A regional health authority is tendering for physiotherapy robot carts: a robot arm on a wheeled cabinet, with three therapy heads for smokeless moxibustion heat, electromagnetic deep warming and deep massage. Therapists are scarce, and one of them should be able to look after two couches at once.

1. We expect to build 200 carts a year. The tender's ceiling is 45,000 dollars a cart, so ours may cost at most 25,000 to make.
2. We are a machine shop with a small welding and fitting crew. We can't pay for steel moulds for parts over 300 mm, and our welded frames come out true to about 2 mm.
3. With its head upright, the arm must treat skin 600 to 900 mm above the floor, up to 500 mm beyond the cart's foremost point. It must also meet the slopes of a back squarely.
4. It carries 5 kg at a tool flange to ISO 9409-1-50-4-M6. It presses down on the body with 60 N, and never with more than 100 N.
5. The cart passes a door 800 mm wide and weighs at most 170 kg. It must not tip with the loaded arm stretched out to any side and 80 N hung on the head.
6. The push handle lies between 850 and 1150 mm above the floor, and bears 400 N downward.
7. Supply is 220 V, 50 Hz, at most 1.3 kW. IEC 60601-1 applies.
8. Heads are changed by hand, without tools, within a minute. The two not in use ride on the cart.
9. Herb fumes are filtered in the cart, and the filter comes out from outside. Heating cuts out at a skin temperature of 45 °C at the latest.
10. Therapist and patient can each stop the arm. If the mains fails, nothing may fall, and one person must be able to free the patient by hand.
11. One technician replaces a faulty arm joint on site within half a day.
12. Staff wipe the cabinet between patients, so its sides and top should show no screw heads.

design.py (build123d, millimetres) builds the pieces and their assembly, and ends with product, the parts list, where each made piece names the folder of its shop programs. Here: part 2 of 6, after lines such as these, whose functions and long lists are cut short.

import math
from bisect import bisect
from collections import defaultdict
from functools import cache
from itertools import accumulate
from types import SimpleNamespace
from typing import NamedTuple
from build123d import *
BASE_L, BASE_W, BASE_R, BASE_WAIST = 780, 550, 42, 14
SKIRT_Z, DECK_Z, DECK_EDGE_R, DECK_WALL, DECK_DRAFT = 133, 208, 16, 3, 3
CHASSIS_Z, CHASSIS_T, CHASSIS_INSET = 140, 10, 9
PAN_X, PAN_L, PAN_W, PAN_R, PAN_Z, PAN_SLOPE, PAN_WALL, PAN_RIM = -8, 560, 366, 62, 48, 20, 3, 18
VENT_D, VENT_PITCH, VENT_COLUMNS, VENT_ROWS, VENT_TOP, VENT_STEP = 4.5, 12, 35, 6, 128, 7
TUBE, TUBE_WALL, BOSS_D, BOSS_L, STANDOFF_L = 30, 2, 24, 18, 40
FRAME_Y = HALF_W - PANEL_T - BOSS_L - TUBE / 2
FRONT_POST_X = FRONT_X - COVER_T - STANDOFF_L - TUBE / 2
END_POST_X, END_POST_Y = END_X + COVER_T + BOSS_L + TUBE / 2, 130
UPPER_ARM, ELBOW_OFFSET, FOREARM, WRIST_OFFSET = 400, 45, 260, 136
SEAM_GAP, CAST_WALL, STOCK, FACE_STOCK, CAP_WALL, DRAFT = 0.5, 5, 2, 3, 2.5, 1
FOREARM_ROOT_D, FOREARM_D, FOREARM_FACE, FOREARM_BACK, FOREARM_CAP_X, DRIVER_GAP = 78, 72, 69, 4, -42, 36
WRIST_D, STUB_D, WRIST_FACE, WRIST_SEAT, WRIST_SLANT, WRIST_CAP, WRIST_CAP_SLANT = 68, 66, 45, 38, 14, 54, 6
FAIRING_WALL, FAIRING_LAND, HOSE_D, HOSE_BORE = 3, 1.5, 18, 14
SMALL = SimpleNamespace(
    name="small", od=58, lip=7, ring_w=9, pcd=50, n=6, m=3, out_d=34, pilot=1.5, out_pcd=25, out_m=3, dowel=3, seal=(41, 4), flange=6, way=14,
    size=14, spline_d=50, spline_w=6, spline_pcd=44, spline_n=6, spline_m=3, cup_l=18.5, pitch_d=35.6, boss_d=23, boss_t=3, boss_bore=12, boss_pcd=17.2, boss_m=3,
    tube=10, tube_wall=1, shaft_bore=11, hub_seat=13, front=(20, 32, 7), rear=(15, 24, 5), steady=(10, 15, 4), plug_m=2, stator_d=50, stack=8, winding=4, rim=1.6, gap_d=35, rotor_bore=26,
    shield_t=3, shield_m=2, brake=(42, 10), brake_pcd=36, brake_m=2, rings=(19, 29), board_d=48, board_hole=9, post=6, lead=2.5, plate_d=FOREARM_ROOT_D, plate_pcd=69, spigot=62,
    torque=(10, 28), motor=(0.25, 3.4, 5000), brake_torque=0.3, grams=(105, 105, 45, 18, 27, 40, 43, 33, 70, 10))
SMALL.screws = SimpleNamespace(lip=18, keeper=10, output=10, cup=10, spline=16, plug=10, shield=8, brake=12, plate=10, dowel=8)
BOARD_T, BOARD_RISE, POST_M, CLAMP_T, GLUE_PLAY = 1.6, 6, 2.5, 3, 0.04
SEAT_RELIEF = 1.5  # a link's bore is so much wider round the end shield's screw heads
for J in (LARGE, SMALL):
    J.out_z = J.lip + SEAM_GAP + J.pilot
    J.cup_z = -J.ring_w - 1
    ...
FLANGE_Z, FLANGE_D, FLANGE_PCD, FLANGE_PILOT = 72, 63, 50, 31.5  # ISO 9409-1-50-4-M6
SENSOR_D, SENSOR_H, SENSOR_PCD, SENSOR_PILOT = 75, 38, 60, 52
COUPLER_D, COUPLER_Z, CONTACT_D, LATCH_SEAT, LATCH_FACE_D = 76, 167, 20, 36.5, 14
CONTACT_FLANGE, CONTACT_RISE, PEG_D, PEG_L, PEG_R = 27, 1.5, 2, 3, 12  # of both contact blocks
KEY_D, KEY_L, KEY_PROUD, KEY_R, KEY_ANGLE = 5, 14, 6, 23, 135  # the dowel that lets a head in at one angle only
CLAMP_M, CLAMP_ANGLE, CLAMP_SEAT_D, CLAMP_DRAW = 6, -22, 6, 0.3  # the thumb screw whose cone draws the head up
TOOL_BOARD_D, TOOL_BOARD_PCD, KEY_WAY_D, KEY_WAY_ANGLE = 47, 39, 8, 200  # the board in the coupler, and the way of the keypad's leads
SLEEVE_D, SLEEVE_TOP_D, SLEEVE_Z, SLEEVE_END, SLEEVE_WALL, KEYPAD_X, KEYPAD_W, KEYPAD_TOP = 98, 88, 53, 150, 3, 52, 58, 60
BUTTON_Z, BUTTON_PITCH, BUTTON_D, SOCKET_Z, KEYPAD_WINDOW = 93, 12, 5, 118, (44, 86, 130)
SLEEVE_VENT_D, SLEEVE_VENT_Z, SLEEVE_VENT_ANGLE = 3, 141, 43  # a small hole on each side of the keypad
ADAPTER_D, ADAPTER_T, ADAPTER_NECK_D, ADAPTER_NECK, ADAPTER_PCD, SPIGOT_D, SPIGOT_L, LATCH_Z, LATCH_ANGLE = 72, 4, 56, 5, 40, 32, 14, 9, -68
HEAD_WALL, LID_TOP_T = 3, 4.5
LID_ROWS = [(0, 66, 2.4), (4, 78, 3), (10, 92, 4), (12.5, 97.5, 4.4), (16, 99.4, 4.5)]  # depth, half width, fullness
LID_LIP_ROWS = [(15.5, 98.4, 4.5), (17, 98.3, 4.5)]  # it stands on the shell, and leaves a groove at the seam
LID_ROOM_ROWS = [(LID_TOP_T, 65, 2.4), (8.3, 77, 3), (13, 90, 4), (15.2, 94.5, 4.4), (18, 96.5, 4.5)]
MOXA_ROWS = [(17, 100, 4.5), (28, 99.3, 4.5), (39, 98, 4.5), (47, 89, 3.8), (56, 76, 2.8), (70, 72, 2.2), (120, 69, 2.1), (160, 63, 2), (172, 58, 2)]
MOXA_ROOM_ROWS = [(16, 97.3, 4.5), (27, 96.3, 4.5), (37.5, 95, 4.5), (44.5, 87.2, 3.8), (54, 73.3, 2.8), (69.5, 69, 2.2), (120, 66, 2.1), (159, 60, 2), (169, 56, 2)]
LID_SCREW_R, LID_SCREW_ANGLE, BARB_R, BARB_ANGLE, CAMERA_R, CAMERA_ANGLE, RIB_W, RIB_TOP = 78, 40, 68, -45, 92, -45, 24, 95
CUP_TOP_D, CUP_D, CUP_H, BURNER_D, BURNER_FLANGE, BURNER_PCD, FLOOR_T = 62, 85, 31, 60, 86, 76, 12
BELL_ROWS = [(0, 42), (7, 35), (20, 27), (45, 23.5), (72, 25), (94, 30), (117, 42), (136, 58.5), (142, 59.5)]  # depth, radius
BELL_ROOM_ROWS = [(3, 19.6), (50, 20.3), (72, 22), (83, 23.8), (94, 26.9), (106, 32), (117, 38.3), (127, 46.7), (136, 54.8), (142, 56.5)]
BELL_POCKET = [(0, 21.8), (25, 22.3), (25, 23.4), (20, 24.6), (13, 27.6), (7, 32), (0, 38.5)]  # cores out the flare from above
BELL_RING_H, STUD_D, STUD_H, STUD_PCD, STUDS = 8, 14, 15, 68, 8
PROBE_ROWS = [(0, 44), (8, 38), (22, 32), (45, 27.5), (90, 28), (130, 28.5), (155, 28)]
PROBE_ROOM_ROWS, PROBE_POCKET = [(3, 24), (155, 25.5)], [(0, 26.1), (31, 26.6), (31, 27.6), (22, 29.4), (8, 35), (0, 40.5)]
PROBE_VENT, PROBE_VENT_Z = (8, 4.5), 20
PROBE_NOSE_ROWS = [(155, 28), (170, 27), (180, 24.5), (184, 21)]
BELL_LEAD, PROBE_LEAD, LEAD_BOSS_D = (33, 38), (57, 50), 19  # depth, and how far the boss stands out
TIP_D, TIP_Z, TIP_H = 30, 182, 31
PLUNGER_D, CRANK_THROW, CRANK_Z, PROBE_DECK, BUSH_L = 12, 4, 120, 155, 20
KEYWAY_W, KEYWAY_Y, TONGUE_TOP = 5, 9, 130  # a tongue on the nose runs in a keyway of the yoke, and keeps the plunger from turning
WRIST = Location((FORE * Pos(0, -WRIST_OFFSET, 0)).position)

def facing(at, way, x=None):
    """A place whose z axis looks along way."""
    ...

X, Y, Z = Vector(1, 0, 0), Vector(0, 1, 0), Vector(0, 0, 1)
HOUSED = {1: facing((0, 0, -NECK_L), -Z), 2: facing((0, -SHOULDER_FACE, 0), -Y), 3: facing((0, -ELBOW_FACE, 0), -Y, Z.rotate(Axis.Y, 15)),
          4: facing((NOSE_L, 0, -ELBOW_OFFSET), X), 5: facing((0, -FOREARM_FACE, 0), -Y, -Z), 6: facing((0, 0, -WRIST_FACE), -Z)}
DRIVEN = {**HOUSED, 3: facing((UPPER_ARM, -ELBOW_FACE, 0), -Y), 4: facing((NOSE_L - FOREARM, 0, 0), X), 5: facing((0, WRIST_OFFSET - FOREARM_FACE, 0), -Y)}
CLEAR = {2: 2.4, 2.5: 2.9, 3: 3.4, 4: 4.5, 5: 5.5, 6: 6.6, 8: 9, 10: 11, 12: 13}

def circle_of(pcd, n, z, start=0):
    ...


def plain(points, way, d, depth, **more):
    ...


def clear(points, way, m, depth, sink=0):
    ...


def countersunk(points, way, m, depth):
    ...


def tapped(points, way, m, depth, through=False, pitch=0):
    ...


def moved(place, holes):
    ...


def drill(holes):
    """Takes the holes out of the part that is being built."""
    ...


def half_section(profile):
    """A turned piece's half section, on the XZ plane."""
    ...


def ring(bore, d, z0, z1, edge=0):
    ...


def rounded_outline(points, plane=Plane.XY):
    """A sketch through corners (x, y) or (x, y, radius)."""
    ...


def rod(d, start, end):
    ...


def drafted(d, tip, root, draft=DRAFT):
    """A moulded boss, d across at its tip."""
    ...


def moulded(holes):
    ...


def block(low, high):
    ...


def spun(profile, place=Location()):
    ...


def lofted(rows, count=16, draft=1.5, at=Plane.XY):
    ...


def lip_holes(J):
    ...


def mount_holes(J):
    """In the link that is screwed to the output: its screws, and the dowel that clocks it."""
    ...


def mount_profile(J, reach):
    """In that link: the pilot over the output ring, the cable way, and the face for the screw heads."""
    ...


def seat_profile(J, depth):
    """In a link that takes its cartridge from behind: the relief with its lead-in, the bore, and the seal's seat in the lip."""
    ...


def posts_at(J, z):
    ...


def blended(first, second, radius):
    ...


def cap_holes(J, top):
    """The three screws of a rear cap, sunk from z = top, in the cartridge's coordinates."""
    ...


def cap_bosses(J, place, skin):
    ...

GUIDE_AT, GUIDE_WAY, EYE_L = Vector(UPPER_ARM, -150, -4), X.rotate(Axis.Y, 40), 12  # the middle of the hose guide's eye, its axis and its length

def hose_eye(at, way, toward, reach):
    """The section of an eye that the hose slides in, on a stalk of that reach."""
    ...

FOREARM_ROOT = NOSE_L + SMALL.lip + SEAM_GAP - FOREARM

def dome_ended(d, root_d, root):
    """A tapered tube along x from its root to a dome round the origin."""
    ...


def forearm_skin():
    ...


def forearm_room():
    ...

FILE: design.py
def forearm_opening(gap=0):
    """What the cap takes of the forearm: the back of the bend, and a tongue through which the driver reaches joint 4."""
    with BuildPart() as opening:
        add(block((FOREARM_CAP_X + gap, FOREARM_BACK, -50), (50, 50, 50)))
        add(block((15, -DRIVER_GAP / 2 + gap, -DRIVER_GAP / 2 + gap), (50, FOREARM_BACK, DRIVER_GAP / 2 - gap)))
    return opening.part


def forearm_holes():
    return moved(DRIVEN[4], mount_holes(SMALL)) + moved(HOUSED[5], lip_holes(SMALL))


def make_forearm():
    with BuildPart() as arm:
        add(forearm_skin())
        add(block((FOREARM_ROOT, -FOREARM_FACE - SMALL.lip, -50), (50, 50, 50)), mode=Mode.INTERSECT)
        add([forearm_room(), forearm_opening()], mode=Mode.SUBTRACT)
        add(spun(seat_profile(SMALL, 90), HOUSED[5]), mode=Mode.SUBTRACT)
        add(spun(mount_profile(SMALL, 12), DRIVEN[4]), mode=Mode.SUBTRACT)
        drill(forearm_holes())
    return arm.part


def forearm_cap_holes():
    return moved(HOUSED[5], cap_holes(SMALL, -FOREARM_FACE - FOREARM_D / 2 - 2))


BEND_EYE_AT = Vector(33, 43, 31)  # the hose's second eye, behind the forearm's bend
BEND_EYE_WAY = BEND_EYE_AT.cross(Z).normalized()
RELEASE_AT, RELEASE_D, RELEASE_L, RELEASE_BOSS = Vector(-32, 37.5, 0), 12, 18, (18, 4.5)  # the button that frees the wrist's bend, on a flat boss


def make_forearm_cap():
    boss_d, boss_t = RELEASE_BOSS
    with BuildPart() as cap:
        add(forearm_skin())
        add(forearm_opening(0.3), mode=Mode.INTERSECT)
        extrude(hose_eye(BEND_EYE_AT, BEND_EYE_WAY, -BEND_EYE_AT.normalized(), BEND_EYE_AT.length - FOREARM_D / 2 + 4), amount=EYE_L, dir=BEND_EYE_WAY)
        add(dome_ended(FOREARM_D - 4.4, FOREARM_ROOT_D - 4.4, FOREARM_ROOT), mode=Mode.SUBTRACT)
        add(HOUSED[5] * rod(SMALL.od + 2, (0, 0, 0), (0, 0, -FOREARM_FACE - FOREARM_BACK)), mode=Mode.SUBTRACT)
        add(cap_bosses(SMALL, HOUSED[5], dome_ended(FOREARM_D - 1, FOREARM_ROOT_D - 1, FOREARM_ROOT)))
        add(rod(boss_d, RELEASE_AT, RELEASE_AT - Y * boss_t))
        drill(forearm_cap_holes() + plain([RELEASE_AT], -Y, RELEASE_D + 0.3, boss_t))
    return cap.part


STUB_END = WRIST_OFFSET - FOREARM_FACE - SMALL.lip - SEAM_GAP
WRIST_RIM = Location((0, 0, WRIST_SEAT), (0, WRIST_SLANT, 0))
SIDE_COVER_H, SIDE_COVER_ARC, SIDE_COVER_T, SIDE_SCREWS, WINDOW_D = 56, 71, 1.8, (61, 20), 38


def side_patch(inset, inner):
    """The side cover's patch on the wrist: a piece of a ring about axis 6, facing -y."""
    back = WRIST_D / 2 * math.cos(math.radians(SIDE_COVER_ARC)) + inset
    with BuildPart() as patch:
        with BuildSketch(Plane.XZ.offset(back)):
            Rectangle(WRIST_D + 10, SIDE_COVER_H - 2 * inset)
        extrude(amount=WRIST_D)
        add(rod(inner, (0, 0, -50), (0, 0, 50)), mode=Mode.SUBTRACT)
    return patch.part


def side_screws():
    angle, z = SIDE_SCREWS
    return [(way * WRIST_D / 2 + Z * s * z, -way) for a in (angle, -angle) for s in (1, -1) for way in [(-Y).rotate(Axis.Z, a)]]


@cache
def wrist_skin():
    with BuildPart() as body:
        add(blended(rod(WRIST_D, (0, 0, -WRIST_FACE - SMALL.lip - STOCK), (0, 0, WRIST_SEAT + 12)).rotate(Axis.Z, -90), rod(STUB_D, (0, 0, 0), (0, STUB_END + STOCK, 0)), 6))
        add(side_patch(0, WRIST_D - 2 * SIDE_COVER_T), mode=Mode.SUBTRACT)
    return body.part.solid()


@cache
def wrist_room():
    cored = SMALL.od - 2 * STOCK
    with BuildPart() as room:
        add(spun([(0, 16), (SMALL.seal[0] - 2 * STOCK, 16), (SMALL.seal[0] - 2 * STOCK, -STOCK), (cored, -STOCK, 2.5), (cored, -110), (0, -110)], HOUSED[6]))
        add(spun([(0, -45), (WINDOW_D, -45), (WINDOW_D, 0), (cored - 2, 8), (STUB_D - 9, 26), (STUB_D - 9, STUB_END - 9, 4), (0, STUB_END - 9)], facing((0, 0, 0), Y)))
    return room.part.solid()


def side_threads():
    return [h for at, way in side_screws() for h in tapped([at + way * SIDE_COVER_T], way, 2, 4, through=True)]


def wrist_holes():
    return moved(DRIVEN[5], mount_holes(SMALL)) + moved(HOUSED[6], lip_holes(SMALL))


def make_wrist_housing():
    with BuildPart() as housing:
        add(wrist_skin())
        add(block((-50, -50, -WRIST_FACE - SMALL.lip), (50, STUB_END, 70)), mode=Mode.INTERSECT)
        split(bisect_by=Plane(WRIST_RIM), keep=Keep.BOTTOM)
        add(wrist_room(), mode=Mode.SUBTRACT)
        add(spun(seat_profile(SMALL, 105), HOUSED[6]), mode=Mode.SUBTRACT)
        add(spun(mount_profile(SMALL, 12), DRIVEN[5]), mode=Mode.SUBTRACT)
        drill(wrist_holes() + side_threads())
    return housing.part


def side_cover_holes():
    return [h for at, way in side_screws() for h in countersunk([at], way, 2, 3)]


def make_wrist_side_cover():
    with BuildPart() as cover:
        add(side_patch(0.4, WRIST_D - 2 * SIDE_COVER_T))
        add(rod(WRIST_D, (0, 0, -50), (0, 0, 50)), mode=Mode.INTERSECT)
        drill(side_cover_holes())
    return cover.part


def wrist_cap_holes():
    return moved(HOUSED[6], cap_holes(SMALL, -WRIST_FACE - WRIST_CAP - 3))


def make_wrist_cap():
    top = Plane(Location((0, 0, WRIST_CAP), (0, WRIST_CAP_SLANT, 0)))
    with BuildPart() as cap:
        add(rod(WRIST_D, (0, 0, 20), (0, 0, WRIST_CAP + 9)))
        split(bisect_by=top, keep=Keep.BOTTOM)
        fillet(cap.faces().sort_by(Axis.Z)[-1].edges(), 5)
        split(bisect_by=Plane(WRIST_RIM), keep=Keep.TOP)
        with BuildPart():  # the lip
            add(rod(SMALL.od + SEAT_RELIEF - 0.6, (0, 0, 20), (0, 0, WRIST_CAP - 5)))
            split(bisect_by=Plane(WRIST_RIM).offset(-2.5), keep=Keep.TOP)
        with BuildPart(mode=Mode.SUBTRACT):
            add(rod(SMALL.od + SEAT_RELIEF - 4, (0, 0, 20), (0, 0, WRIST_CAP + 9)))
            split(bisect_by=top.offset(-2.2), keep=Keep.BOTTOM)
        with BuildPart():
            add([HOUSED[6] * rod(8.5, p, p - Z * 20) for p in posts_at(SMALL, SMALL.post_z)])
            split(bisect_by=top.offset(-1), keep=Keep.BOTTOM)
        drill(wrist_cap_holes())
    return cap.part


# ======== The tool side, in a frame at the wrist whose z runs down axis 6
TOOL = WRIST * facing((0, 0, 0), -Z)
ON_OUTPUT = Pos(0, 0, WRIST_FACE)
SENSOR_Z = FLANGE_Z + SENSOR_H
SLEEVE_HUB, SLEEVE_TOP_T, SLEEVE_PCD = 50, 4, 56
TAPPING_CORE, TAPPING_CLEAR, TAPPING_HEAD = 2.3, 3.2, 6.2
LATCH_WAY, CLAMP_WAY, KEY_WAY = [X.rotate(Axis.Z, angle) for angle in (LATCH_ANGLE, CLAMP_ANGLE, KEY_WAY_ANGLE)]
ADAPTER_TOP, ADAPTER_PILOT, HEAD_TOP_T = -ADAPTER_NECK - ADAPTER_T, 26, 11
CONTACT_L = 2 - ADAPTER_TOP + SPIGOT_L
COUPLER_FLOOR = COUPLER_Z - SPIGOT_L - 2 * CONTACT_RISE
POCKET_Z = COUPLER_FLOOR - CONTACT_L
DOWN_THE_HEAD = Plane((0, 0, 0), Z, X)


def pilots(points, way, depth):
    return plain(points, way, TAPPING_CORE, depth)


def tapping_holes(points, way, depth, sink=0):
    return plain(points, way, TAPPING_CLEAR, depth, sink_d=TAPPING_HEAD * bool(sink), sink=sink)


def tool_flange_profile():
    J, back = SMALL, SLEEVE_Z + SLEEVE_TOP_T
    face, floor = WRIST_FACE + J.lip + SEAM_GAP, WRIST_FACE + J.out_z
    return [(J.out_d + 0.04, face, 0.5), (SLEEVE_HUB - 0.4, face, 0.5), (SLEEVE_HUB - 0.4, back), (FLANGE_D, back, 0.5), (FLANGE_D, FLANGE_Z, 0.5), (FLANGE_PILOT, FLANGE_Z, 0.5), (FLANGE_PILOT, floor + J.flange),
            (J.way, floor + J.flange), (J.way, floor), (J.out_d + 0.04, floor)]


def tool_flange_holes():
    return (moved(ON_OUTPUT, mount_holes(SMALL)) + tapped(circle_of(FLANGE_PCD, 4, FLANGE_Z, 45), -Z, 6, 10) + plain(circle_of(FLANGE_PCD, 1, FLANGE_Z), -Z, 6, 8, blind=True, ream=True)
            + tapped(circle_of(SLEEVE_PCD, 3, SLEEVE_Z + SLEEVE_TOP_T, 60), Z, 3, 5.5))


def make_tool_flange():
    with BuildPart() as flange:
        revolve(half_section(tool_flange_profile()))
        drill(tool_flange_holes())
    return flange.part


def sensor_holes():
    return clear(circle_of(FLANGE_PCD, 4, SENSOR_Z, 45), -Z, 6, SENSOR_H, sink=SENSOR_H - 8)


def sensor_threads():
    return tapped(circle_of(SENSOR_PCD, 4, SENSOR_Z), -Z, 5, 10)


def make_force_sensor():
    with BuildPart() as sensor:
        revolve(half_section([(14, FLANGE_Z - 3), (FLANGE_PILOT - 0.04, FLANGE_Z - 3, 0.5), (FLANGE_PILOT - 0.04, FLANGE_Z), (SENSOR_D, FLANGE_Z, 1), (SENSOR_D, SENSOR_Z, 1), (SENSOR_PILOT, SENSOR_Z), (SENSOR_PILOT, SENSOR_Z - 3), (14, SENSOR_Z - 3)]))
        drill(sensor_holes() + sensor_threads() + plain(circle_of(FLANGE_PCD, 1, FLANGE_Z), Z, 6.1, 7))
    return sensor.part


def coupler_profile():
    top, pilot, pocket = SENSOR_Z - 2.5, SENSOR_PILOT - 0.04, TOOL_BOARD_D + 1
    return [(pocket, top, 0.3), (pilot, top, 0.5), (pilot, SENSOR_Z), (COUPLER_D, SENSOR_Z, 1), (COUPLER_D, COUPLER_Z, 0.5), (SPIGOT_D, COUPLER_Z, 1), (SPIGOT_D, COUPLER_FLOOR), (CONTACT_D + 0.05, COUPLER_FLOOR, 0.3),
            (CONTACT_D + 0.05, POCKET_Z), (pocket, POCKET_Z)]


def coupler_holes():
    return clear(circle_of(SENSOR_PCD, 4, COUPLER_Z), -Z, 5, COUPLER_Z - SENSOR_Z, sink=COUPLER_Z - SENSOR_Z - 23)


def peg_hole(z, way):
    """Clocks a contact block."""
    return plain(circle_of(2 * PEG_R, 1, z, KEY_ANGLE), way, PEG_D + 0.1, PEG_L + 0.5, blind=True)


def tool_board_posts(z):
    return circle_of(TOOL_BOARD_PCD, 3, z, 90)


def coupler_fittings():
    """For the key and the contact block's peg."""
    key = plain(circle_of(2 * KEY_R, 1, COUPLER_Z, KEY_ANGLE), -Z, KEY_D - 0.02, KEY_L - KEY_PROUD + 0.5, blind=True, ream=True)
    return key + peg_hole(COUPLER_FLOOR, -Z)


def tool_board_threads():
    return tapped(tool_board_posts(POCKET_Z), Z, POST_M, 7.5)


def latch_thread():
    return tapped([LATCH_WAY * LATCH_SEAT + Z * (COUPLER_Z - LATCH_Z)], -LATCH_WAY, 8, LATCH_SEAT - SPIGOT_D / 2 + 1, through=True, pitch=1)


def clamp_thread():
    return tapped([CLAMP_WAY * COUPLER_D / 2 + Z * (COUPLER_Z - LATCH_Z)], -CLAMP_WAY, CLAMP_M, (COUPLER_D - SPIGOT_D) / 2 + 1, through=True)


def key_lead_hole():
    return plain([KEY_WAY * COUPLER_D / 2 + Z * (SENSOR_Z + 6)], -KEY_WAY, KEY_WAY_D, (COUPLER_D - TOOL_BOARD_D) / 2 + 1, cone=KEY_WAY_D + 1.5)


def make_coupler():
    seat = latch_thread()[0].at
    with BuildPart() as coupler:
        revolve(half_section(coupler_profile()))
        add(rod(LATCH_FACE_D, seat, seat + LATCH_WAY * 5), mode=Mode.SUBTRACT)
        drill(coupler_holes() + coupler_fittings() + tool_board_threads() + latch_thread() + clamp_thread() + key_lead_hole())
    return coupler.part


TOOL_BOARD_AT, TOOL_BOARD_TOP = Location((0, 0, POCKET_Z - BOARD_RISE), (0, 180, 0)), POCKET_Z - BOARD_RISE - BOARD_T  # its top side looks at the force sensor


def make_tool_board():
    with BuildPart() as board:
        with BuildSketch():
            Circle(TOOL_BOARD_D / 2)
            with Locations(*tool_board_posts(0)):
                Circle(1.35, mode=Mode.SUBTRACT)
        extrude(amount=BOARD_T)
    return board.part


def keypad_outline(inset, x):
    """The arch of the keypad, on the plane at -x."""
    half = KEYPAD_W / 2 - inset
    return rounded_outline([(-half, KEYPAD_TOP + inset, half - 3), (half, KEYPAD_TOP + inset, half - 3), (half, SLEEVE_END - inset), (-half, SLEEVE_END - inset)], Plane((-x, 0, 0), Y, X))


def keypad_screws_at(x):
    return [(-x, 0, KEYPAD_TOP + 7), (-x, KEYPAD_W / 2 - 7, SLEEVE_END - 9), (-x, 7 - KEYPAD_W / 2, SLEEVE_END - 9)]


def sleeve_holes():
    return countersunk(circle_of(SLEEVE_PCD, 3, SLEEVE_Z, 60), Z, 3, SLEEVE_TOP_T)


def sleeve_room(wall):
    """The hollow of the sleeve and of its keypad boss, so far inside their skin."""
    half, lean = KEYPAD_W / 2 - wall, (SLEEVE_END - KEYPAD_TOP) * math.tan(math.radians(0.6))
    with BuildPart() as room:
        extrude(rounded_outline([(lean - half, KEYPAD_TOP + wall, 21), (half - lean, KEYPAD_TOP + wall, 21), (half, SLEEVE_END), (-half, SLEEVE_END)], Plane((-KEYPAD_X, 0, 0), Y, X)), amount=30, dir=X)
        split(bisect_by=Plane(Location((wall - KEYPAD_X, 0, SLEEVE_END), (0, 89.4, 0))), keep=Keep.TOP)
        revolve(half_section([(0, SLEEVE_Z + wall + 1), (SLEEVE_TOP_D - 2 * wall, SLEEVE_Z + wall + 1, 3), (SLEEVE_D - 2 * wall, SLEEVE_END), (0, SLEEVE_END)]))
    return room.part


def sleeve_vents():
    ways = [X.rotate(Axis.Z, s * SLEEVE_VENT_ANGLE) for s in (-1, 1)]
    return [h for way in ways for h in plain([Z * SLEEVE_VENT_Z - way * SLEEVE_D / 2], way, SLEEVE_VENT_D, SLEEVE_WALL + 2)]


@cache
def sleeve_moulding():
    with BuildPart() as sleeve:
        revolve(half_section([(SLEEVE_HUB, SLEEVE_Z), (SLEEVE_TOP_D, SLEEVE_Z), (SLEEVE_D, SLEEVE_END), (SLEEVE_HUB, SLEEVE_END)]))
        fillet(sleeve.edges().filter_by(GeomType.CIRCLE).group_by(Axis.Z)[0].sort_by(SortBy.RADIUS)[-1], 7)
        extrude(keypad_outline(0, KEYPAD_X), amount=22, dir=X, taper=-DRAFT)
        split(bisect_by=Plane.XY.offset(SLEEVE_END), keep=Keep.BOTTOM)
        add([sleeve_room(SLEEVE_WALL), block((-KEYPAD_X, -KEYPAD_WINDOW[0] / 2, KEYPAD_WINDOW[1]), (-45, KEYPAD_WINDOW[0] / 2, KEYPAD_WINDOW[2]))], mode=Mode.SUBTRACT)
        drill(sleeve_holes() + plain(keypad_screws_at(KEYPAD_X), X, 3, 5))  # for M2 inserts
    return sleeve.part


# The hose ends in a holder on the sleeve, so it stays on the arm at a change of heads, and its pull bypasses the force sensor
BARB_WAY, BARB_AT = X.rotate(Axis.Z, BARB_ANGLE), X.rotate(Axis.Z, BARB_ANGLE) * BARB_R
SADDLE_Z, SADDLE_T, SADDLE_ARC, SADDLE_SCREW_ANGLE, SADDLE_SCREW_Z, SADDLE_WEB = (120, 145), 3.5, 64, 24, 134, 10
DOCK_D, DOCK_WALL, DOCK_Z, DOCK_HOLE, NIPPLE_Z, NIPPLE_BORE, BEAD_D = 28, 2, (124, 129, 145), 19, 104, 10.5, 15.2  # the chamber that the flue's end plugs into, and the beaded nipple over it


def sleeve_d(z):
    return SLEEVE_TOP_D + (SLEEVE_D - SLEEVE_TOP_D) * (z - SLEEVE_Z) / (SLEEVE_END - SLEEVE_Z)


def saddle_screws(out):
    """Where the holder's two screws lie so far outside the sleeve, and the way that they point."""
    ways = [BARB_WAY.rotate(Axis.Z, s * SADDLE_SCREW_ANGLE) for s in (-1, 1)]
    return [(way * (sleeve_d(SADDLE_SCREW_Z) / 2 + out) + Z * SADDLE_SCREW_Z, -way) for way in ways]


def sleeve_drillings():
    """The two small holes, and two for M3 inserts."""
    return sleeve_vents() + [h for at, way in saddle_screws(0.2) for h in plain([at], way, 4, SLEEVE_WALL + 2)]


def make_tool_sleeve():
    with BuildPart() as sleeve:
        add(sleeve_moulding())
        drill(sleeve_drillings())
    return sleeve.part


def saddle_holes():
    return [h for at, way in saddle_screws(SADDLE_T + 0.3) for h in plain([at], way, CLEAR[3], SADDLE_T + 1, sink_d=6.4, sink=1)]


def make_hose_holder():
    (top, end), (neck, shoulder, floor), room = SADDLE_Z, DOCK_Z, DOCK_D - 2 * DOCK_WALL
    nipple = [(HOSE_BORE - 1, NIPPLE_Z), (BEAD_D, NIPPLE_Z + 4), (BEAD_D, NIPPLE_Z + 5), (HOSE_BORE + 0.4, NIPPLE_Z + 5.5), (HOSE_BORE + 0.4, neck), (HOSE_D + 1, neck)]
    with BuildPart() as holder:
        revolve(half_section([(sleeve_d(top), top), (sleeve_d(top) + 2 * SADDLE_T, top, 1), (sleeve_d(end) + 2 * SADDLE_T, end, 1), (sleeve_d(end), end)]).rotate(Axis.Z, BARB_ANGLE - SADDLE_ARC / 2), Axis.Z, SADDLE_ARC)
        add(Rot(0, 0, BARB_ANGLE) * block((SLEEVE_D / 2 + 0.5, -SADDLE_WEB / 2, shoulder), (BARB_R, SADDLE_WEB / 2, floor)))
        add(spun([(0, NIPPLE_Z), *nipple, (DOCK_D, shoulder), (DOCK_D, floor), (0, floor)], Pos(BARB_AT)))
        add(spun([(0, NIPPLE_Z), (NIPPLE_BORE, NIPPLE_Z), (NIPPLE_BORE, neck), (room, shoulder + 1.5), (room, floor - DOCK_WALL), (DOCK_HOLE, floor - DOCK_WALL), (DOCK_HOLE, floor), (0, floor)], Pos(BARB_AT)), mode=Mode.SUBTRACT)
        drill(saddle_holes())
    return holder.part


def buttons_at():
    return [Vector(-KEYPAD_X - 2.5, (k - 1.5) * BUTTON_PITCH, BUTTON_Z) for k in range(4)]


KEYPAD_SOCKET = Vector(-KEYPAD_X - 2.5, -7, SOCKET_Z)


def keypad_holes():
    return countersunk(keypad_screws_at(KEYPAD_X + 2.5), X, 2, 2.5)


def make_keypad():
    with BuildPart() as pad:
        extrude(keypad_outline(1, KEYPAD_X), amount=2.5, dir=-X)
        fillet(pad.faces().sort_by(Axis.X)[0].edges(), 1.2)
        drill(keypad_holes() + plain(buttons_at(), X, BUTTON_D, 2.5) + plain([KEYPAD_SOCKET], X, 12, 2.5))
    return pad.part


# ======== The heads. z runs down from the underside of the adapter's neck.
def adapter_profile():
    end = ADAPTER_TOP - SPIGOT_L
    return [(CONTACT_D + 0.05, end, 0.3), (SPIGOT_D - 0.06, end, 1), (SPIGOT_D - 0.06, ADAPTER_TOP), (ADAPTER_D, ADAPTER_TOP, 0.5), (ADAPTER_D, -ADAPTER_NECK, 0.5), (ADAPTER_NECK_D, -ADAPTER_NECK), (ADAPTER_NECK_D, 0),
            (ADAPTER_PILOT - 0.4, 0), (ADAPTER_PILOT - 0.4, 2, 0.5), (CONTACT_D + 0.05, 2)]


def adapter_holes():
    return tapping_holes(circle_of(ADAPTER_PCD, 4, ADAPTER_TOP), Z, -ADAPTER_TOP, sink=4)

def adapter_fittings():
    """For the coupler's key and the contact block's peg."""
    return plain(circle_of(2 * KEY_R, 1, ADAPTER_TOP, KEY_ANGLE), Z, KEY_D + 0.1, -ADAPTER_TOP, cone=KEY_D + 1.5) + peg_hole(ADAPTER_TOP - SPIGOT_L, Z)


def spigot_holes():
    """The latch's hole, and the thumb screw's seat, which lies a little below the screw."""
    at = lambda way, lower: [way * SPIGOT_D / 2 + Z * (ADAPTER_TOP - LATCH_Z + lower)]
    return plain(at(LATCH_WAY, 0), -LATCH_WAY, 4.3, 7) + plain(at(CLAMP_WAY, CLAMP_DRAW), -CLAMP_WAY, 2, 7, cone=CLAMP_SEAT_D)


@cache
def make_head_adapter():
    with BuildPart() as adapter:
        revolve(half_section(adapter_profile()))
        drill(adapter_holes() + adapter_fittings() + spigot_holes())
    return adapter.part


def head_top_holes():
    return pilots(circle_of(ADAPTER_PCD, 4, 0), Z, HEAD_TOP_T - 1.5) + plain([(0, 0, 0)], Z, ADAPTER_PILOT, LID_TOP_T)


def head_top_bosses():
    return [drafted(5.6, p, p - Z * (HEAD_TOP_T - 1)) for p in circle_of(ADAPTER_PCD, 4, HEAD_TOP_T)]


def squarish(rows, count):
    return lofted([(z, -half, half, half, n) for z, half, n in rows], count, 0, DOWN_THE_HEAD)


CAMERA_WAY = X.rotate(Axis.Z, CAMERA_ANGLE)
BARB_H, BARB_D, BARB_HOLE = 40, 14, 16  # the flue's end stands through the lid, and plugs into the hose holder as the head goes on
MOXA_RIM, MOXA_END = MOXA_ROWS[0][0], MOXA_ROWS[-1][0]


def lid_screws_at(z):
    return circle_of(2 * LID_SCREW_R, 3, z, LID_SCREW_ANGLE)


def barb_bore():
    return drafted(BARB_HOLE, BARB_AT - Z, BARB_AT + Z * 12, 4)  # the mould's halves shut on this slope


def make_moxa_lid():
    with BuildPart() as lid:
        add([squarish(LID_ROWS, 9), squarish(LID_LIP_ROWS, 2)])
        add(squarish(LID_ROOM_ROWS, 9), mode=Mode.SUBTRACT)
        add([*head_top_bosses(), *[drafted(6.5, p, p - Z * 13) for p in lid_screws_at(MOXA_RIM)]])
        add(barb_bore(), mode=Mode.SUBTRACT)
        drill(head_top_holes() + pilots(lid_screws_at(MOXA_RIM), -Z, 9))
    return lid.part


CAMERA_AT, CAMERA_WINDOW = facing(CAMERA_WAY * CAMERA_R + Z * 38, Z, CAMERA_WAY), (10, 34)
AIR_INLETS, AIR_INLET = ((22, 76.5), (22, 82)), (18, 2.6)


def lid_screw_holes():
    return moulded(tapping_holes(lid_screws_at(70), -Z, 70 - MOXA_RIM, sink=67 - MOXA_RIM))


def recess(wider):
    """The long recess that faces the cart; it widens toward the cup, for draft."""
    half = (RIB_W + wider) / 2
    return rounded_outline([(1 - half, -wider / 2, half - 1.2), (half - 1, -wider / 2, half - 1.2), (half + 2, 120), (-half - 2, 120)], Plane((-71.5, 0, RIB_TOP), Y, (1, 0, -0.13)))


def camera_shaft(wall):
    with BuildPart() as shaft:
        with BuildSketch(Plane(CAMERA_AT)):
            RectangleRounded(*[side + 2 * wall for side in CAMERA_WINDOW], 1 + wall)
        extrude(amount=30, taper=-DRAFT)
    return shaft.part


def moxa_room(rows, wall):
    """The hollow of the shell, less what stands in it."""
    with BuildPart() as room:
        add(squarish(rows, 48))
        extrude(recess(2 * wall), amount=3.2 + wall, both=True, mode=Mode.SUBTRACT)
        add([camera_shaft(wall * 2 / 3), *[drafted(TAPPING_HEAD + 4 * wall / 3, p, p + Z * 60) for p in lid_screws_at(MOXA_RIM + HEAD_WALL - wall)]], mode=Mode.SUBTRACT)
    return room.part


def make_moxa_shell():
    floor = MOXA_END - FLOOR_T
    with BuildPart() as shell:
        add(squarish(MOXA_ROWS, 56))
        add(moxa_room(MOXA_ROOM_ROWS, HEAD_WALL), mode=Mode.SUBTRACT)
        add([drafted(d, p, p + Z * (FLOOR_T - 1)) for d, p in [(BURNER_D + 10.4, Z * floor), *[(6, p) for p in circle_of(BURNER_PCD, 3, floor)]]])
        add([camera_shaft(0), drafted(BURNER_D + 6, Z * MOXA_END, Z * floor)], mode=Mode.SUBTRACT)
        extrude(recess(0), amount=3.2, both=True, mode=Mode.SUBTRACT)
        with BuildSketch(Plane.XY.offset(40)):
            with Locations(*AIR_INLETS):
                SlotOverall(*AIR_INLET)
        extrude(amount=30, mode=Mode.SUBTRACT)
        drill(lid_screw_holes() + pilots(circle_of(BURNER_PCD, 3, floor), Z, FLOOR_T - 2))
    return shell.part


INSULATOR_T = 8
INSULATOR_Z, BURNER_END = MOXA_END - FLOOR_T - INSULATOR_T, MOXA_END - 3


def insulator_profile():
    seat = INSULATOR_Z + INSULATOR_T
    return [(BURNER_D + 0.2, INSULATOR_Z), (BURNER_FLANGE, INSULATOR_Z, 0.5), (BURNER_FLANGE, seat), (BURNER_D + 5.6, seat), (BURNER_D + 5.6, MOXA_END - 0.5, 0.5), (BURNER_D + 0.2, MOXA_END - 0.5)]


def insulator_holes():
    return tapping_holes(circle_of(BURNER_PCD, 3, INSULATOR_Z), Z, INSULATOR_T)


def make_insulator():
    with BuildPart() as insulator:
        revolve(half_section(insulator_profile()))
        drill(insulator_holes())
    return insulator.part


# The ring heater's face looks straight at the skin, 21.5 mm away: at 300 C it gives off 4.6 W, of which 3 W reach the patch under the cup, 150 mW/cm2 in its middle.
# The herb is a ring 40 x 49.5 x 13 that lies in a trough round the heater, and is warmed, not lit. A thermometer looks down the axis at the hottest skin, and sets the heater's power.
# Air comes down the same tube, which no pressure on the cup can shut; it keeps the lens clean, is warmed in the heater, sweeps the skin, and rises past the herb to the flue.
# At a draught of 30 l/min it reaches the skin at 40 C and the flue at 80 C
BURNER_TOP, HEATER_D, HEATER_PCD, HEATER_NECK, HEATER_GAP, GUARD_T, GAUZE_T = INSULATOR_Z - 2, 36, 26, 14, 1.5, 1, 0.3
LEAD_NECK_AT, LEAD_NECK_D, HEATER_TOP = -BARB_WAY * HEATER_PCD / 2, 6, INSULATOR_Z + 6
SIGHT_D, SIGHT_BORE, SIGHT_TOP, SIGHT_SEAT, THERMOMETER = 15, 11, 104, 1, (14, 18, 12, 9)  # the thermometer's body and its thread, each across and long
DRAUGHT_D, DRAUGHT_HOLES, DRAUGHT_Z = 5, 4, 124
HOLDER_M, HOLDER_PITCH, HOLDER_NOSE, HOLDER_D, HOLDER_BORE, HOLDER_MOUTH, HOLDER_NECK, TROUGH_D = 55, 1.5, 10, 50, 40, 35, 44, 50
NECK_Z, NECK_W, HOLDER_LIP, HOLDER_RELIEF, HOLDER_FLANGE = MOXA_END + 9, 3, 2, (52.6, 2.65), 2.5
LEDGE_Z, GUARD_D, BURNER_CORE = NECK_Z + NECK_W, HOLDER_BORE - 0.5, HOLDER_M - HOLDER_PITCH
GUARD_Z, GUARD_BAR, GUARD_SPOKES, GAUZE_TOP, BURNER_THREAD_Z = LEDGE_Z - GUARD_T, 1.2, 6, INSULATOR_Z + 3, BURNER_END - HOLDER_NOSE - 2
FLUE_R, FLUE_WALL, FLUE_BEND, FLUE_SLANT, FLUE_FOOT = 18.5, 1, 3 * BARB_D, 40, 44
HEAT_BUSH = (8, 1.5, 5, 2, 3.1)  # flange and its height, body and its length, bore


def burner_profile(thread=HOLDER_M):
    """thread: the diameter that the mouth's thread is drawn at."""
    mouth = [(thread, BURNER_END), (thread, BURNER_THREAD_Z), (BURNER_CORE, BURNER_THREAD_Z)] if thread > BURNER_CORE else [(HOLDER_M, BURNER_END), (thread, BURNER_END - HOLDER_PITCH / 2)]
    return [(SIGHT_BORE, BURNER_TOP), (BURNER_FLANGE, BURNER_TOP, 0.3), (BURNER_FLANGE, INSULATOR_Z), (BURNER_D, INSULATOR_Z), (BURNER_D, BURNER_END, 0.5), *mouth, (BURNER_CORE, INSULATOR_Z), (SIGHT_BORE, INSULATOR_Z)]


def heater_posts(z):
    return circle_of(HEATER_PCD, 2, z, BARB_ANGLE + 90)


def heater_screw_holes():
    return clear(heater_posts(BURNER_TOP), Z, 3, 2)


def burner_flange_holes():
    """For the bushes that keep the burner's heat out of its screws."""
    return plain(circle_of(BURNER_PCD, 3, BURNER_TOP), Z, HEAT_BUSH[2] + 0.2, 2)


def burner_holes():
    return burner_flange_holes() + heater_screw_holes() + plain([BARB_WAY * FLUE_R + Z * BURNER_TOP], Z, BARB_D, 2) + plain([LEAD_NECK_AT + Z * BURNER_TOP], Z, LEAD_NECK_D + 0.5, 2)


def make_burner_cup():  # open downward; the sight tube stands in a shallow seat
    with BuildPart() as cup:
        revolve(half_section(burner_profile()))
        add(rod(SIGHT_D + 0.1, Z * BURNER_TOP, Z * (BURNER_TOP + SIGHT_SEAT)), mode=Mode.SUBTRACT)
        drill(burner_holes())
    return cup.part


def thermometer_thread():
    return [h._replace(depth=h.tap_depth + 4) for h in tapped([Z * SIGHT_TOP], Z, THERMOMETER[2], THERMOMETER[3] + 2, pitch=1)]


def draught_holes():
    """They let the air in from the shell, under the thermometer's lens."""
    return [h for p in circle_of(SIGHT_D, DRAUGHT_HOLES, 0) for h in plain([p + Z * DRAUGHT_Z], -p.normalized(), DRAUGHT_D, (SIGHT_D - SIGHT_BORE) / 2 + 1)]


def make_sight_tube():
    with BuildPart() as tube:
        revolve(half_section(ring(SIGHT_BORE, SIGHT_D, SIGHT_TOP, BURNER_TOP + SIGHT_SEAT)))
        drill(thermometer_thread() + draught_holes())
    return tube.part


def flue_corners():
    """Of its centre line, from the burner to the hose holder."""
    knee = INSULATOR_Z - FLUE_FOOT
    return [BARB_WAY * FLUE_R + Z * INSULATOR_Z, BARB_WAY * FLUE_R + Z * knee, BARB_AT + Z * (knee - (BARB_R - FLUE_R) / math.tan(math.radians(FLUE_SLANT))), BARB_AT - Z * BARB_H]


def make_flue_tube():  # leads the smoke from the burner to the hose, past the camera and the wiring
    with BuildPart() as flue:
        with BuildLine():
            FilletPolyline(*flue_corners(), radius=FLUE_BEND)
        with BuildSketch(Plane(flue_corners()[0])):
            Circle(BARB_D / 2)
            Circle(BARB_D / 2 - FLUE_WALL, mode=Mode.SUBTRACT)
        sweep()
    return flue.part


def heater_threads():
    return tapped(heater_posts(INSULATOR_Z), Z, 3, 7.5)


def make_heater():  # its leads leave by the small ceramic neck
    face = GUARD_Z - HEATER_GAP
    with BuildPart() as heater:
        revolve(half_section([(SIGHT_BORE, INSULATOR_Z), (HEATER_NECK, INSULATOR_Z), (HEATER_NECK, HEATER_TOP), (HEATER_D, HEATER_TOP, 1), (HEATER_D, face, 1), (SIGHT_BORE, face)]))
        add([rod(7, p, Vector(p.X, p.Y, HEATER_TOP)) for p in heater_posts(INSULATOR_Z)])
        add(rod(LEAD_NECK_D, LEAD_NECK_AT + Z * (BURNER_TOP - 6), LEAD_NECK_AT + Z * HEATER_TOP))
        drill(heater_threads())
    return heater.part


def holder_profile():
    top, shelf, flange, end = BURNER_END - HOLDER_NOSE, BURNER_END + 0.5, BURNER_END + HOLDER_FLANGE, LEDGE_Z + HOLDER_LIP
    return [(TROUGH_D, top, 0.3), (HOLDER_M, top, 1), (HOLDER_M, BURNER_END), (BURNER_D - 0.5, BURNER_END, 0.3), (BURNER_D - 0.5, flange, 0.3), (HOLDER_D, flange), (HOLDER_D, end, 0.8),
            (HOLDER_MOUTH, end, 0.3), (HOLDER_MOUTH, LEDGE_Z), (HOLDER_BORE, LEDGE_Z), (HOLDER_BORE, shelf, 0.3), (TROUGH_D, shelf)]


def holder_grooves():
    """The thread's relief, and the neck for the silicone cup's rib: floor, start and width."""
    return [(HOLDER_RELIEF[0], BURNER_END - HOLDER_RELIEF[1], HOLDER_RELIEF[1]), (HOLDER_NECK, NECK_Z, NECK_W)]


def make_herb_holder():  # screws into the burner, and carries the herb in its trough, and guard and gauze on its ledge; it is turned out by the cup to reload
    with BuildPart() as holder:
        revolve(half_section(holder_profile()))
        for floor, z, width in holder_grooves():
            revolve(half_section(ring(floor, BURNER_D + 1, z, z + width)), mode=Mode.SUBTRACT)
    return holder.part


def make_heater_guard():  # keeps fingers off the heater's face, and is 80 % open
    with BuildPart() as guard:
        with BuildSketch(Plane.XY.offset(GUARD_Z)):
            Circle(GUARD_D / 2)
            Circle(HOLDER_MOUTH / 2, mode=Mode.SUBTRACT)
            with PolarLocations(0, GUARD_SPOKES // 2, 0, 180):
                Rectangle(HOLDER_MOUTH + 1, GUARD_BAR)
            Circle(SIGHT_BORE / 2 + GUARD_BAR)
            Circle(SIGHT_BORE / 2, mode=Mode.SUBTRACT)
        extrude(amount=GUARD_T)
    return guard.part


CUP_GRIP, TIP_GRIP, CUP_AIR, CUP_FLARE_Z = 1.2, 0.4, 0.8, MOXA_END + 10  # the silicone is stretched on; the cup turns clear of the shell


def cup_profile():
    """Its rib lies 3 deep in the holder's neck, four times what heat takes off it, and its collar stands clear of the holder."""
    top, end, rib, collar = MOXA_END + CUP_AIR, MOXA_END + CUP_H, HOLDER_NECK - CUP_GRIP, HOLDER_D + 5
    return [(collar + 0.5, top), (CUP_TOP_D, top), (CUP_TOP_D + 3, CUP_FLARE_Z), (CUP_D, end, 0.6), (CUP_D - 6, end, 0.6), (CUP_TOP_D - 3, LEDGE_Z + HOLDER_LIP), (collar - 1, LEDGE_Z), (rib, LEDGE_Z), (rib + 0.2, NECK_Z), (collar, NECK_Z)]


def make_moxa_cup():
    with BuildPart() as cup:
        revolve(half_section(cup_profile()))
    return cup.part


def flowing(rows):
    """The half section of a round head through rows of (depth, radius)."""
    with BuildSketch(Plane.XZ) as half:
        with BuildLine():
            side = Spline(*[(r, z) for z, r in rows])
            Polyline(side @ 1, (0, rows[-1][0]), (0, rows[0][0]), side @ 0)
        make_face()
    return half.sketch


def hollow(rows):
    return [(0, rows[0][0]), *[(2 * r, z) for z, r in rows], (0, rows[-1][0])]


LEAD_M, LEAD_THREAD_L, LEAD_IN = 12, 10, 15  # the socket's thread, and how near the axis its hole ends


def lead_core(lead):
    return drafted(LEAD_M - 2.5, (0, LEAD_IN, lead[0]), (0, lead[1], lead[0]))


def lead_thread(lead):
    """Drilled and tapped after moulding."""
    return [h._replace(depth=lead[1] - LEAD_IN) for h in tapped([(0, lead[1], lead[0])], -Y, LEAD_M, LEAD_THREAD_L, pitch=1)]


def waisted(rows, room, pocket, lead):
    """A head's shell, with its top plate and the boss for its lead."""
    z, out = lead
    with BuildPart() as shell:
        add(drafted(LEAD_BOSS_D, (0, out, z), (0, 5, z)))
        fillet(shell.edges().group_by(Axis.Y)[-1], 2)
        revolve(flowing(rows))
        ribs = [drafted(6, p, p + Z * 40) for p in circle_of(ADAPTER_PCD, 4, 0)]
        add([spun(hollow(room)), spun([(2 * r, z) for z, r in pocket]) - ribs, lead_core(lead)], mode=Mode.SUBTRACT)
        add(head_top_bosses())
        drill(head_top_holes())
    return shell.part


BELL_END, BELL_PCD = BELL_ROWS[-1][0], 85


@cache
def bell_moulding():
    with BuildPart() as shell:
        add(waisted(BELL_ROWS, BELL_ROOM_ROWS, BELL_POCKET, BELL_LEAD))
        add([drafted(6, p, p - Z * 30) & spun(hollow([(z, r + 1) for z, r in BELL_ROOM_ROWS])) for p in circle_of(BELL_PCD, 4, BELL_END)])
        drill(pilots(circle_of(BELL_PCD, 4, BELL_END), -Z, 13))
    return shell.part


def make_bell_shell():
    with BuildPart() as shell:
        add(bell_moulding())
        drill(lead_thread(BELL_LEAD))
    return shell.part


def bell_ring_profile():
    end = BELL_END + BELL_RING_H
    return [(94, BELL_END, 0.3), (117, BELL_END, 0.5), (117, BELL_END + 2.5), (113, BELL_END + 5.5), (104, end), (98, end), (98, end - 4), (94, end - 4)]


def make_bell_ring():
    with BuildPart() as band:
        revolve(half_section(bell_ring_profile()))
    return band.part


def stud_carrier_profile():
    end = BELL_END + BELL_RING_H
    return [(0, BELL_END), (93.8, BELL_END, 0.5), (93.8, end - 4), (97.7, end - 4), (97.7, end, 0.3), (0, end)]


def carrier_screw_holes():
    return tapping_holes(circle_of(BELL_PCD, 4, BELL_END + BELL_RING_H), -Z, BELL_RING_H, sink=3.5)


# A stud's neck is bonded in the carrier, and its flat keeps it from turning. Washer, tag and nut are drawn against the neck's shoulder, so no plastic lies in the clamp.
# A thermistor is potted in each stud, close behind its face
STUD_NECK_D, STUD_FLAT, STUD_NECK, STUD_PLAY, STUD_M, STUD_SHANK, STUD_WASHER, STUD_NUT = 11, 4.5, BELL_RING_H + 0.1, 0.1, 8, 7.5, (8.4, 16, 1.6), (13, 4)
THERMISTOR_D, STUD_FACE_T, STUD_TOP = 3.4, 2, -STUD_NECK - STUD_SHANK
BELL_BOARD_D, BELL_BOARD_PCD, COIL = 62, 36, (16, 50, 14)  # the coil's bore, diameter and height
COIL_TOP = BELL_END - COIL[2]


def stud_places():
    """On the carrier's face, each with its flat outward."""
    return [facing(p, Z, Vector(p.X, p.Y).normalized()) for p in circle_of(STUD_PCD, STUDS, BELL_END + BELL_RING_H, 180 / STUDS)]


def stud_hole(place):
    with BuildSketch(Plane(place)) as hole:
        Circle(STUD_NECK_D / 2 + STUD_PLAY)
        with Locations((STUD_FLAT + STUD_PLAY, 0)):
            Rectangle(STUD_NECK_D, STUD_NECK_D, align=(Align.MIN, Align.CENTER), mode=Mode.SUBTRACT)
        fillet(hole.vertices().group_by(Axis.X)[-1], 1.7)
    return hole.sketch


def make_stud_carrier():
    with BuildPart() as carrier:
        revolve(half_section(stud_carrier_profile()))
        for place in stud_places():
            extrude(stud_hole(place), amount=BELL_RING_H, dir=-Z, mode=Mode.SUBTRACT)
        drill(carrier_screw_holes())
    return carrier.part


def stud_profile():
    return [(0, STUD_TOP), (STUD_M, STUD_TOP, 0.7), (STUD_M, -STUD_NECK), (STUD_NECK_D, -STUD_NECK, 0.3), (STUD_NECK_D, 0), (STUD_D, 0, 0.3), (STUD_D, STUD_H, 1.5), (0, STUD_H)]


def stud_holes():
    return plain([(0, 0, STUD_TOP)], Z, THERMISTOR_D + 0.1, STUD_H - STUD_FACE_T - STUD_TOP, blind=True)


@cache
def make_stud():
    with BuildPart() as stud:
        revolve(half_section(stud_profile()))
        add(block((STUD_FLAT, -STUD_D, STUD_TOP), (STUD_D, STUD_D, 0)), mode=Mode.SUBTRACT)
        drill(stud_holes())
    return stud.part


BELL_BOARD_AT, BELL_BOARD_TOP = Location((0, 0, COIL_TOP - BOARD_RISE), (0, 180, 0)), COIL_TOP - BOARD_RISE - BOARD_T  # its underside, with the thermistors' sockets, looks at the coil


BELL_SOCKETS = {"arm": (24, 270), "lead": (24, 30), "signals": (24.5, 150), "coil": (5, 270)}  # radius and angle on the board
THERMISTOR_SOCKET_R = 25.5


def bell_board_posts(z):
    return circle_of(BELL_BOARD_PCD, 3, z, 90)


def make_bell_board():
    with BuildPart() as board:
        with BuildSketch():
            Circle(BELL_BOARD_D / 2)
            with Locations(*bell_board_posts(0)):
                Circle(1.35, mode=Mode.SUBTRACT)
        extrude(amount=BOARD_T)
    return board.part


PROBE_END = PROBE_ROWS[-1][0]


def probe_vents(reach=20):
    """Four oval vents under the flare; they end in the pocket."""
    with BuildPart() as vents:
        for way in (X, Y, -X, -Y):
            with BuildSketch(Plane(facing(Z * PROBE_VENT_Z, way, Z)).offset(27)):
                Ellipse(*PROBE_VENT)
            extrude(amount=reach)
    return vents.part


def probe_air_ways():
    """Four slots lead the motor's air from the hollow to the pocket and its vents."""
    with BuildPart() as ways:
        with BuildSketch():
            with PolarLocations(25, 4, 45):
                Rectangle(4.8, 7)
        extrude(amount=28, taper=DRAFT)
    return ways.part


@cache
def probe_moulding():
    with BuildPart() as shell:
        add(waisted(PROBE_ROWS, PROBE_ROOM_ROWS, PROBE_POCKET, PROBE_LEAD))
        add([probe_vents(), probe_air_ways()], mode=Mode.SUBTRACT)
    return shell.part


def make_probe_shell():
    with BuildPart() as shell:
        add(probe_moulding())
        drill(lead_thread(PROBE_LEAD))
    return shell.part


BRACKET_T, BRACKET_W, BRACKET_Y, BRACKET_FOOT, BRACKET_TOP, MOTOR_PCD = 3, 32, -3, 17, CRANK_Z - 14, 23


def bracket_foot_holes():
    return tapping_holes([(x, BRACKET_FOOT - 5, PROBE_DECK - BRACKET_T) for x in (-11.2, 11.2)], Z, BRACKET_T)


def bracket_motor_holes():
    return moved(CRANK_AT, clear(circle_of(MOTOR_PCD, 4, 0, 45), -Z, 3, BRACKET_T))


def bush_seat():
    """Reamed for a press fit. The bush stands on its shoulder, and the bracket's fork covers it."""
    return plain([(0, 0, PROBE_DECK)], Z, PLUNGER_D + 3.9, BUSH_L, ream=True)


def make_probe_nose():
    spigot, tongue = 2 * PROBE_ROOM_ROWS[-1][1] - 0.3, KEYWAY_W / 2 - 0.15
    with BuildPart() as nose:
        revolve(flowing(PROBE_NOSE_ROWS))
        revolve(half_section(ring(spigot - 2.2, spigot, PROBE_END - 6, PROBE_END)))
        for angle in (115, 127, 139, 295, 307, 319):  # slots that let air in to the motor
            way = X.rotate(Axis.Z, angle)
            with BuildSketch(Plane(facing(Z * 165, way, Z)).offset(21)):
                SlotOverall(16, 2.6)
            extrude(amount=10, mode=Mode.SUBTRACT)
            drill(plain([way * 22.5 + Z * PROBE_DECK], Z, 2.4, 6))
        add([block((-tongue, KEYWAY_Y + 0.4, TONGUE_TOP), (tongue, 13, PROBE_DECK)), block((-5.5, 13, TONGUE_TOP), (5.5, 18, PROBE_DECK))])
        drill(bush_seat() + plain([(0, 0, PROBE_DECK)], Z, PLUNGER_D + 1, 30) + plain([(0, 0, PROBE_DECK + BUSH_L + 2)], Z, TIP_D + 2, 10)
              + pilots([h.at + Z * BRACKET_T for h in bracket_foot_holes()], Z, 9))
    return nose.part


def bent_strip(points, t, plane):
    """The section of a sheet of thickness t: its corners are (x, y, inner radius), and it lies to the left of the line through them."""
    ways = [(Vector(*b[:2]) - Vector(*a[:2])).normalized() for a, b in zip(points, points[1:])]
    left, near, far = [Vector(-w.Y, w.X) for w in ways], [], []
    for k, p in enumerate(points):
        a, b = left[max(k - 1, 0)], left[min(k, len(left) - 1)]
        q = Vector(*p[:2]) + (a + b) * (t / (1 + a.dot(b)))
        inside = a.cross(b).Z > 0
        near.append((*p[:2], *[r + t * inside for r in p[2:]]))
        far.append((q.X, q.Y, *[r + t * (not inside) for r in p[2:]]))
    return rounded_outline(near + far[::-1], plane)


BRACKET_GAP, BRACKET_GAP_Z = 14, CRANK_Z + 16  # the foot is forked round the plunger
BRACKET_LINE = [(BRACKET_Y, BRACKET_TOP), (BRACKET_Y, PROBE_DECK - BRACKET_T, BRACKET_T), (BRACKET_FOOT, PROBE_DECK - BRACKET_T)]


def bracket_pilot():
    return plain([(0, BRACKET_Y, CRANK_Z)], -Y, 8.2, BRACKET_T)


def make_motor_bracket():
    with BuildPart() as bracket:
        extrude(bent_strip(BRACKET_LINE, BRACKET_T, Plane.YZ), amount=BRACKET_W / 2, both=True)
        add(block((-BRACKET_GAP / 2, BRACKET_Y - BRACKET_T, BRACKET_GAP_Z), (BRACKET_GAP / 2, BRACKET_FOOT, PROBE_DECK)), mode=Mode.SUBTRACT)
        drill(bracket_foot_holes() + bracket_motor_holes() + bracket_pilot())
    return bracket.part


CRANK_AT = facing((0, BRACKET_Y, CRANK_Z), Y)  # z runs from the motor's side of the bracket toward the yoke


ROLLER, CRANK_D, CRANK_FACE, MOTOR_SHAFT_D, SHAFT_FLAT = (3, 8, 4), 16, 5.5, 4, 1.5  # bearing 693 on the crank pin
YOKE_GAP = 1.5  # from the yoke to crank and bracket; bend, screws and printed nose stray by 1.2 at worst
CRANK_PIN_D, CRANK_COLLAR, CRANK_ROOT, ROLLER_Z = ROLLER[0] - 0.02, 3.6, 0.3, CRANK_FACE + YOKE_GAP + 0.5
CRANK_END = ROLLER_Z + ROLLER[2]


def crank_profile(end=CRANK_FACE):
    return [(0, 0.5), (CRANK_D, 0.5, 0.3), (CRANK_D, end), (0, end)]


def crank_holes():
    return plain([(0, 0, CRANK_FACE)], -Z, MOTOR_SHAFT_D, 5, ream=True)


def set_screw_thread():
    return tapped([(-CRANK_D / 2, 0, 3)], X, 3, CRANK_D / 2 - 1, through=True)


def make_crank():
    with BuildPart() as crank:
        revolve(half_section(crank_profile()))
        add(rod(CRANK_COLLAR, (CRANK_THROW, 0, CRANK_FACE), (CRANK_THROW, 0, ROLLER_Z)))
        fillet(crank.edges().filter_by(GeomType.CIRCLE).group_by(Axis.Z)[-2].sort_by(SortBy.RADIUS)[0], CRANK_ROOT)
        add(rod(CRANK_PIN_D, (CRANK_THROW, 0, ROLLER_Z), (CRANK_THROW, 0, CRANK_END)))
        drill(crank_holes() + set_screw_thread())
    return crank.part


YOKE_D, YOKE_Y, YOKE_BACK, YOKE_TOP, YOKE_FLAT_END, YOKE_END = 24, BRACKET_Y + CRANK_FACE + YOKE_GAP, BRACKET_Y + YOKE_GAP, CRANK_Z - 9, CRANK_Z + 17, CRANK_Z + 22
YOKE_SLOT, SHANK_D, PLUNGER_END = (2 * CRANK_THROW + ROLLER[1] + 1, ROLLER[1] + 0.1), PLUNGER_D - 0.03, TIP_Z + 20


def plunger_profile(shank=SHANK_D):
    return [(0, YOKE_TOP), (YOKE_D, YOKE_TOP, 0.5), (YOKE_D, YOKE_END, 0.5), (shank, YOKE_END), (shank, PLUNGER_END, 1 + (shank - SHANK_D) / 2), (0, PLUNGER_END)]


def make_plunger():
    with BuildPart() as plunger:
        revolve(half_section(plunger_profile()))
        add([block((-20, -20, YOKE_TOP - 1), (20, YOKE_Y, YOKE_FLAT_END)), block((-20, -20, YOKE_TOP - 1), (20, YOKE_BACK, YOKE_END))], mode=Mode.SUBTRACT)
        add(block((-KEYWAY_W / 2, KEYWAY_Y, YOKE_TOP - 1), (KEYWAY_W / 2, YOKE_D, YOKE_END)), mode=Mode.SUBTRACT)
        with BuildSketch(Plane((0, 0, CRANK_Z), X, Y)):
            SlotOverall(*YOKE_SLOT)
        extrude(amount=YOKE_D, mode=Mode.SUBTRACT)
    return plunger.part


def tip_profile():
    return [(PLUNGER_D - TIP_GRIP, TIP_Z), (TIP_D, TIP_Z, 0.5), (TIP_D, TIP_Z + TIP_H, 2), (0, TIP_Z + TIP_H), (0, PLUNGER_END), (PLUNGER_D - TIP_GRIP, PLUNGER_END)]


def make_massage_tip():
    with BuildPart() as tip:
        revolve(half_section(tip_profile()))
    return tip.part


# ======== The cart, in the product's own frame
def base_outline(inset, z):
    """Round corner pods, and waisted sides and ends."""
    x, y, w = BASE_L / 2, BASE_W / 2, BASE_WAIST
    quarter = [(x - w, y - 125, 70), (x, y - 85, 70), (x, y, BASE_R), (x - 90, y, 120), (x - 150, y - w, 120)]
    half = quarter + [(-a, b, r) for a, b, r in quarter[::-1]]
    with BuildSketch(Plane.XY.offset(z)) as outline:
        add(rounded_outline(half + [(-a, -b, r) for a, b, r in half]))
        if inset:
            offset(amount=-inset)
    return outline.sketch


def deck_body(inset, z=SKIRT_Z):
    with BuildPart() as deck:
        extrude(base_outline(inset - (SKIRT_Z - z) * math.tan(math.radians(DECK_DRAFT)), z), amount=DECK_Z - z - inset, taper=DECK_DRAFT)
        fillet(deck.faces().sort_by(Axis.Z)[-1].edges(), DECK_EDGE_R - inset)
    return deck.part


def deck_opening():
    """The corners of the opening that the frame stands in."""
    x0, x1, y = END_POST_X - TUBE / 2 - 6, FRONT_POST_X + TUBE / 2 + 3, FRAME_Y + TUBE / 2 + 3
    return [(x0, -y, 5), (x1, -y, 5), (x1, y, 5), (x0, y, 5)]


def make_base_cover():
    with BuildPart() as cover:
        add(deck_body(0))
        add(deck_body(DECK_WALL), mode=Mode.SUBTRACT)
        extrude(rounded_outline(deck_opening(), Plane.XY.offset(DECK_Z)), amount=-10, mode=Mode.SUBTRACT)
    return cover.part


def pan_body(inset):
    slant = math.radians(PAN_SLOPE)
    side = inset / math.cos(slant) - (CHASSIS_Z - SKIRT_Z) * math.tan(slant)
    with BuildPart() as pan:
        with BuildSketch(Plane.XY.offset(CHASSIS_Z)):
            with Locations((PAN_X, 0)):
                RectangleRounded(PAN_L - 2 * side, PAN_W - 2 * side, PAN_R - side)
        extrude(amount=PAN_Z + inset - CHASSIS_Z, taper=PAN_SLOPE)
        fillet(pan.faces().sort_by(Axis.Z)[0].edges(), 22 - inset)
    return pan.part


def pan_screws_at(z):
    return [Vector(PAN_X + x, s * (PAN_W / 2 + PAN_RIM - 7), z) for x in (-190, 0, 190) for s in (-1, 1)]


def vent_holes():
    slant, holes = math.radians(PAN_SLOPE), []
    for side in (-1, 1):
        for row in range(VENT_ROWS):
            z = VENT_TOP - row * VENT_STEP
            y = side * (PAN_W / 2 - (SKIRT_Z - z) * math.tan(slant))
            count = VENT_COLUMNS - row % 2
            holes += plain([(PAN_X + (k - (count - 1) / 2) * VENT_PITCH, y, z) for k in range(count)], (0, -side * math.cos(slant), math.sin(slant)), VENT_D, PAN_WALL)
    return holes


def pan_holes():
    return plain(pan_screws_at(CHASSIS_Z - PAN_WALL), Z, 8, PAN_WALL)  # each takes a flanged sleeve


def make_belly_pan():
    with BuildPart() as pan:
        add(pan_body(0))
        with BuildSketch(Plane.XY.offset(CHASSIS_Z)):
            with Locations((PAN_X, 0)):
                Rectangle(PAN_L + 2 * PAN_RIM, PAN_W + 2 * PAN_RIM)
        extrude(amount=-PAN_WALL)
        add(pan_body(PAN_WALL), mode=Mode.SUBTRACT)
        drill(pan_holes() + [h._replace(at=h.at - h.way, depth=PAN_WALL + 2) for h in vent_holes()])
    return pan.part
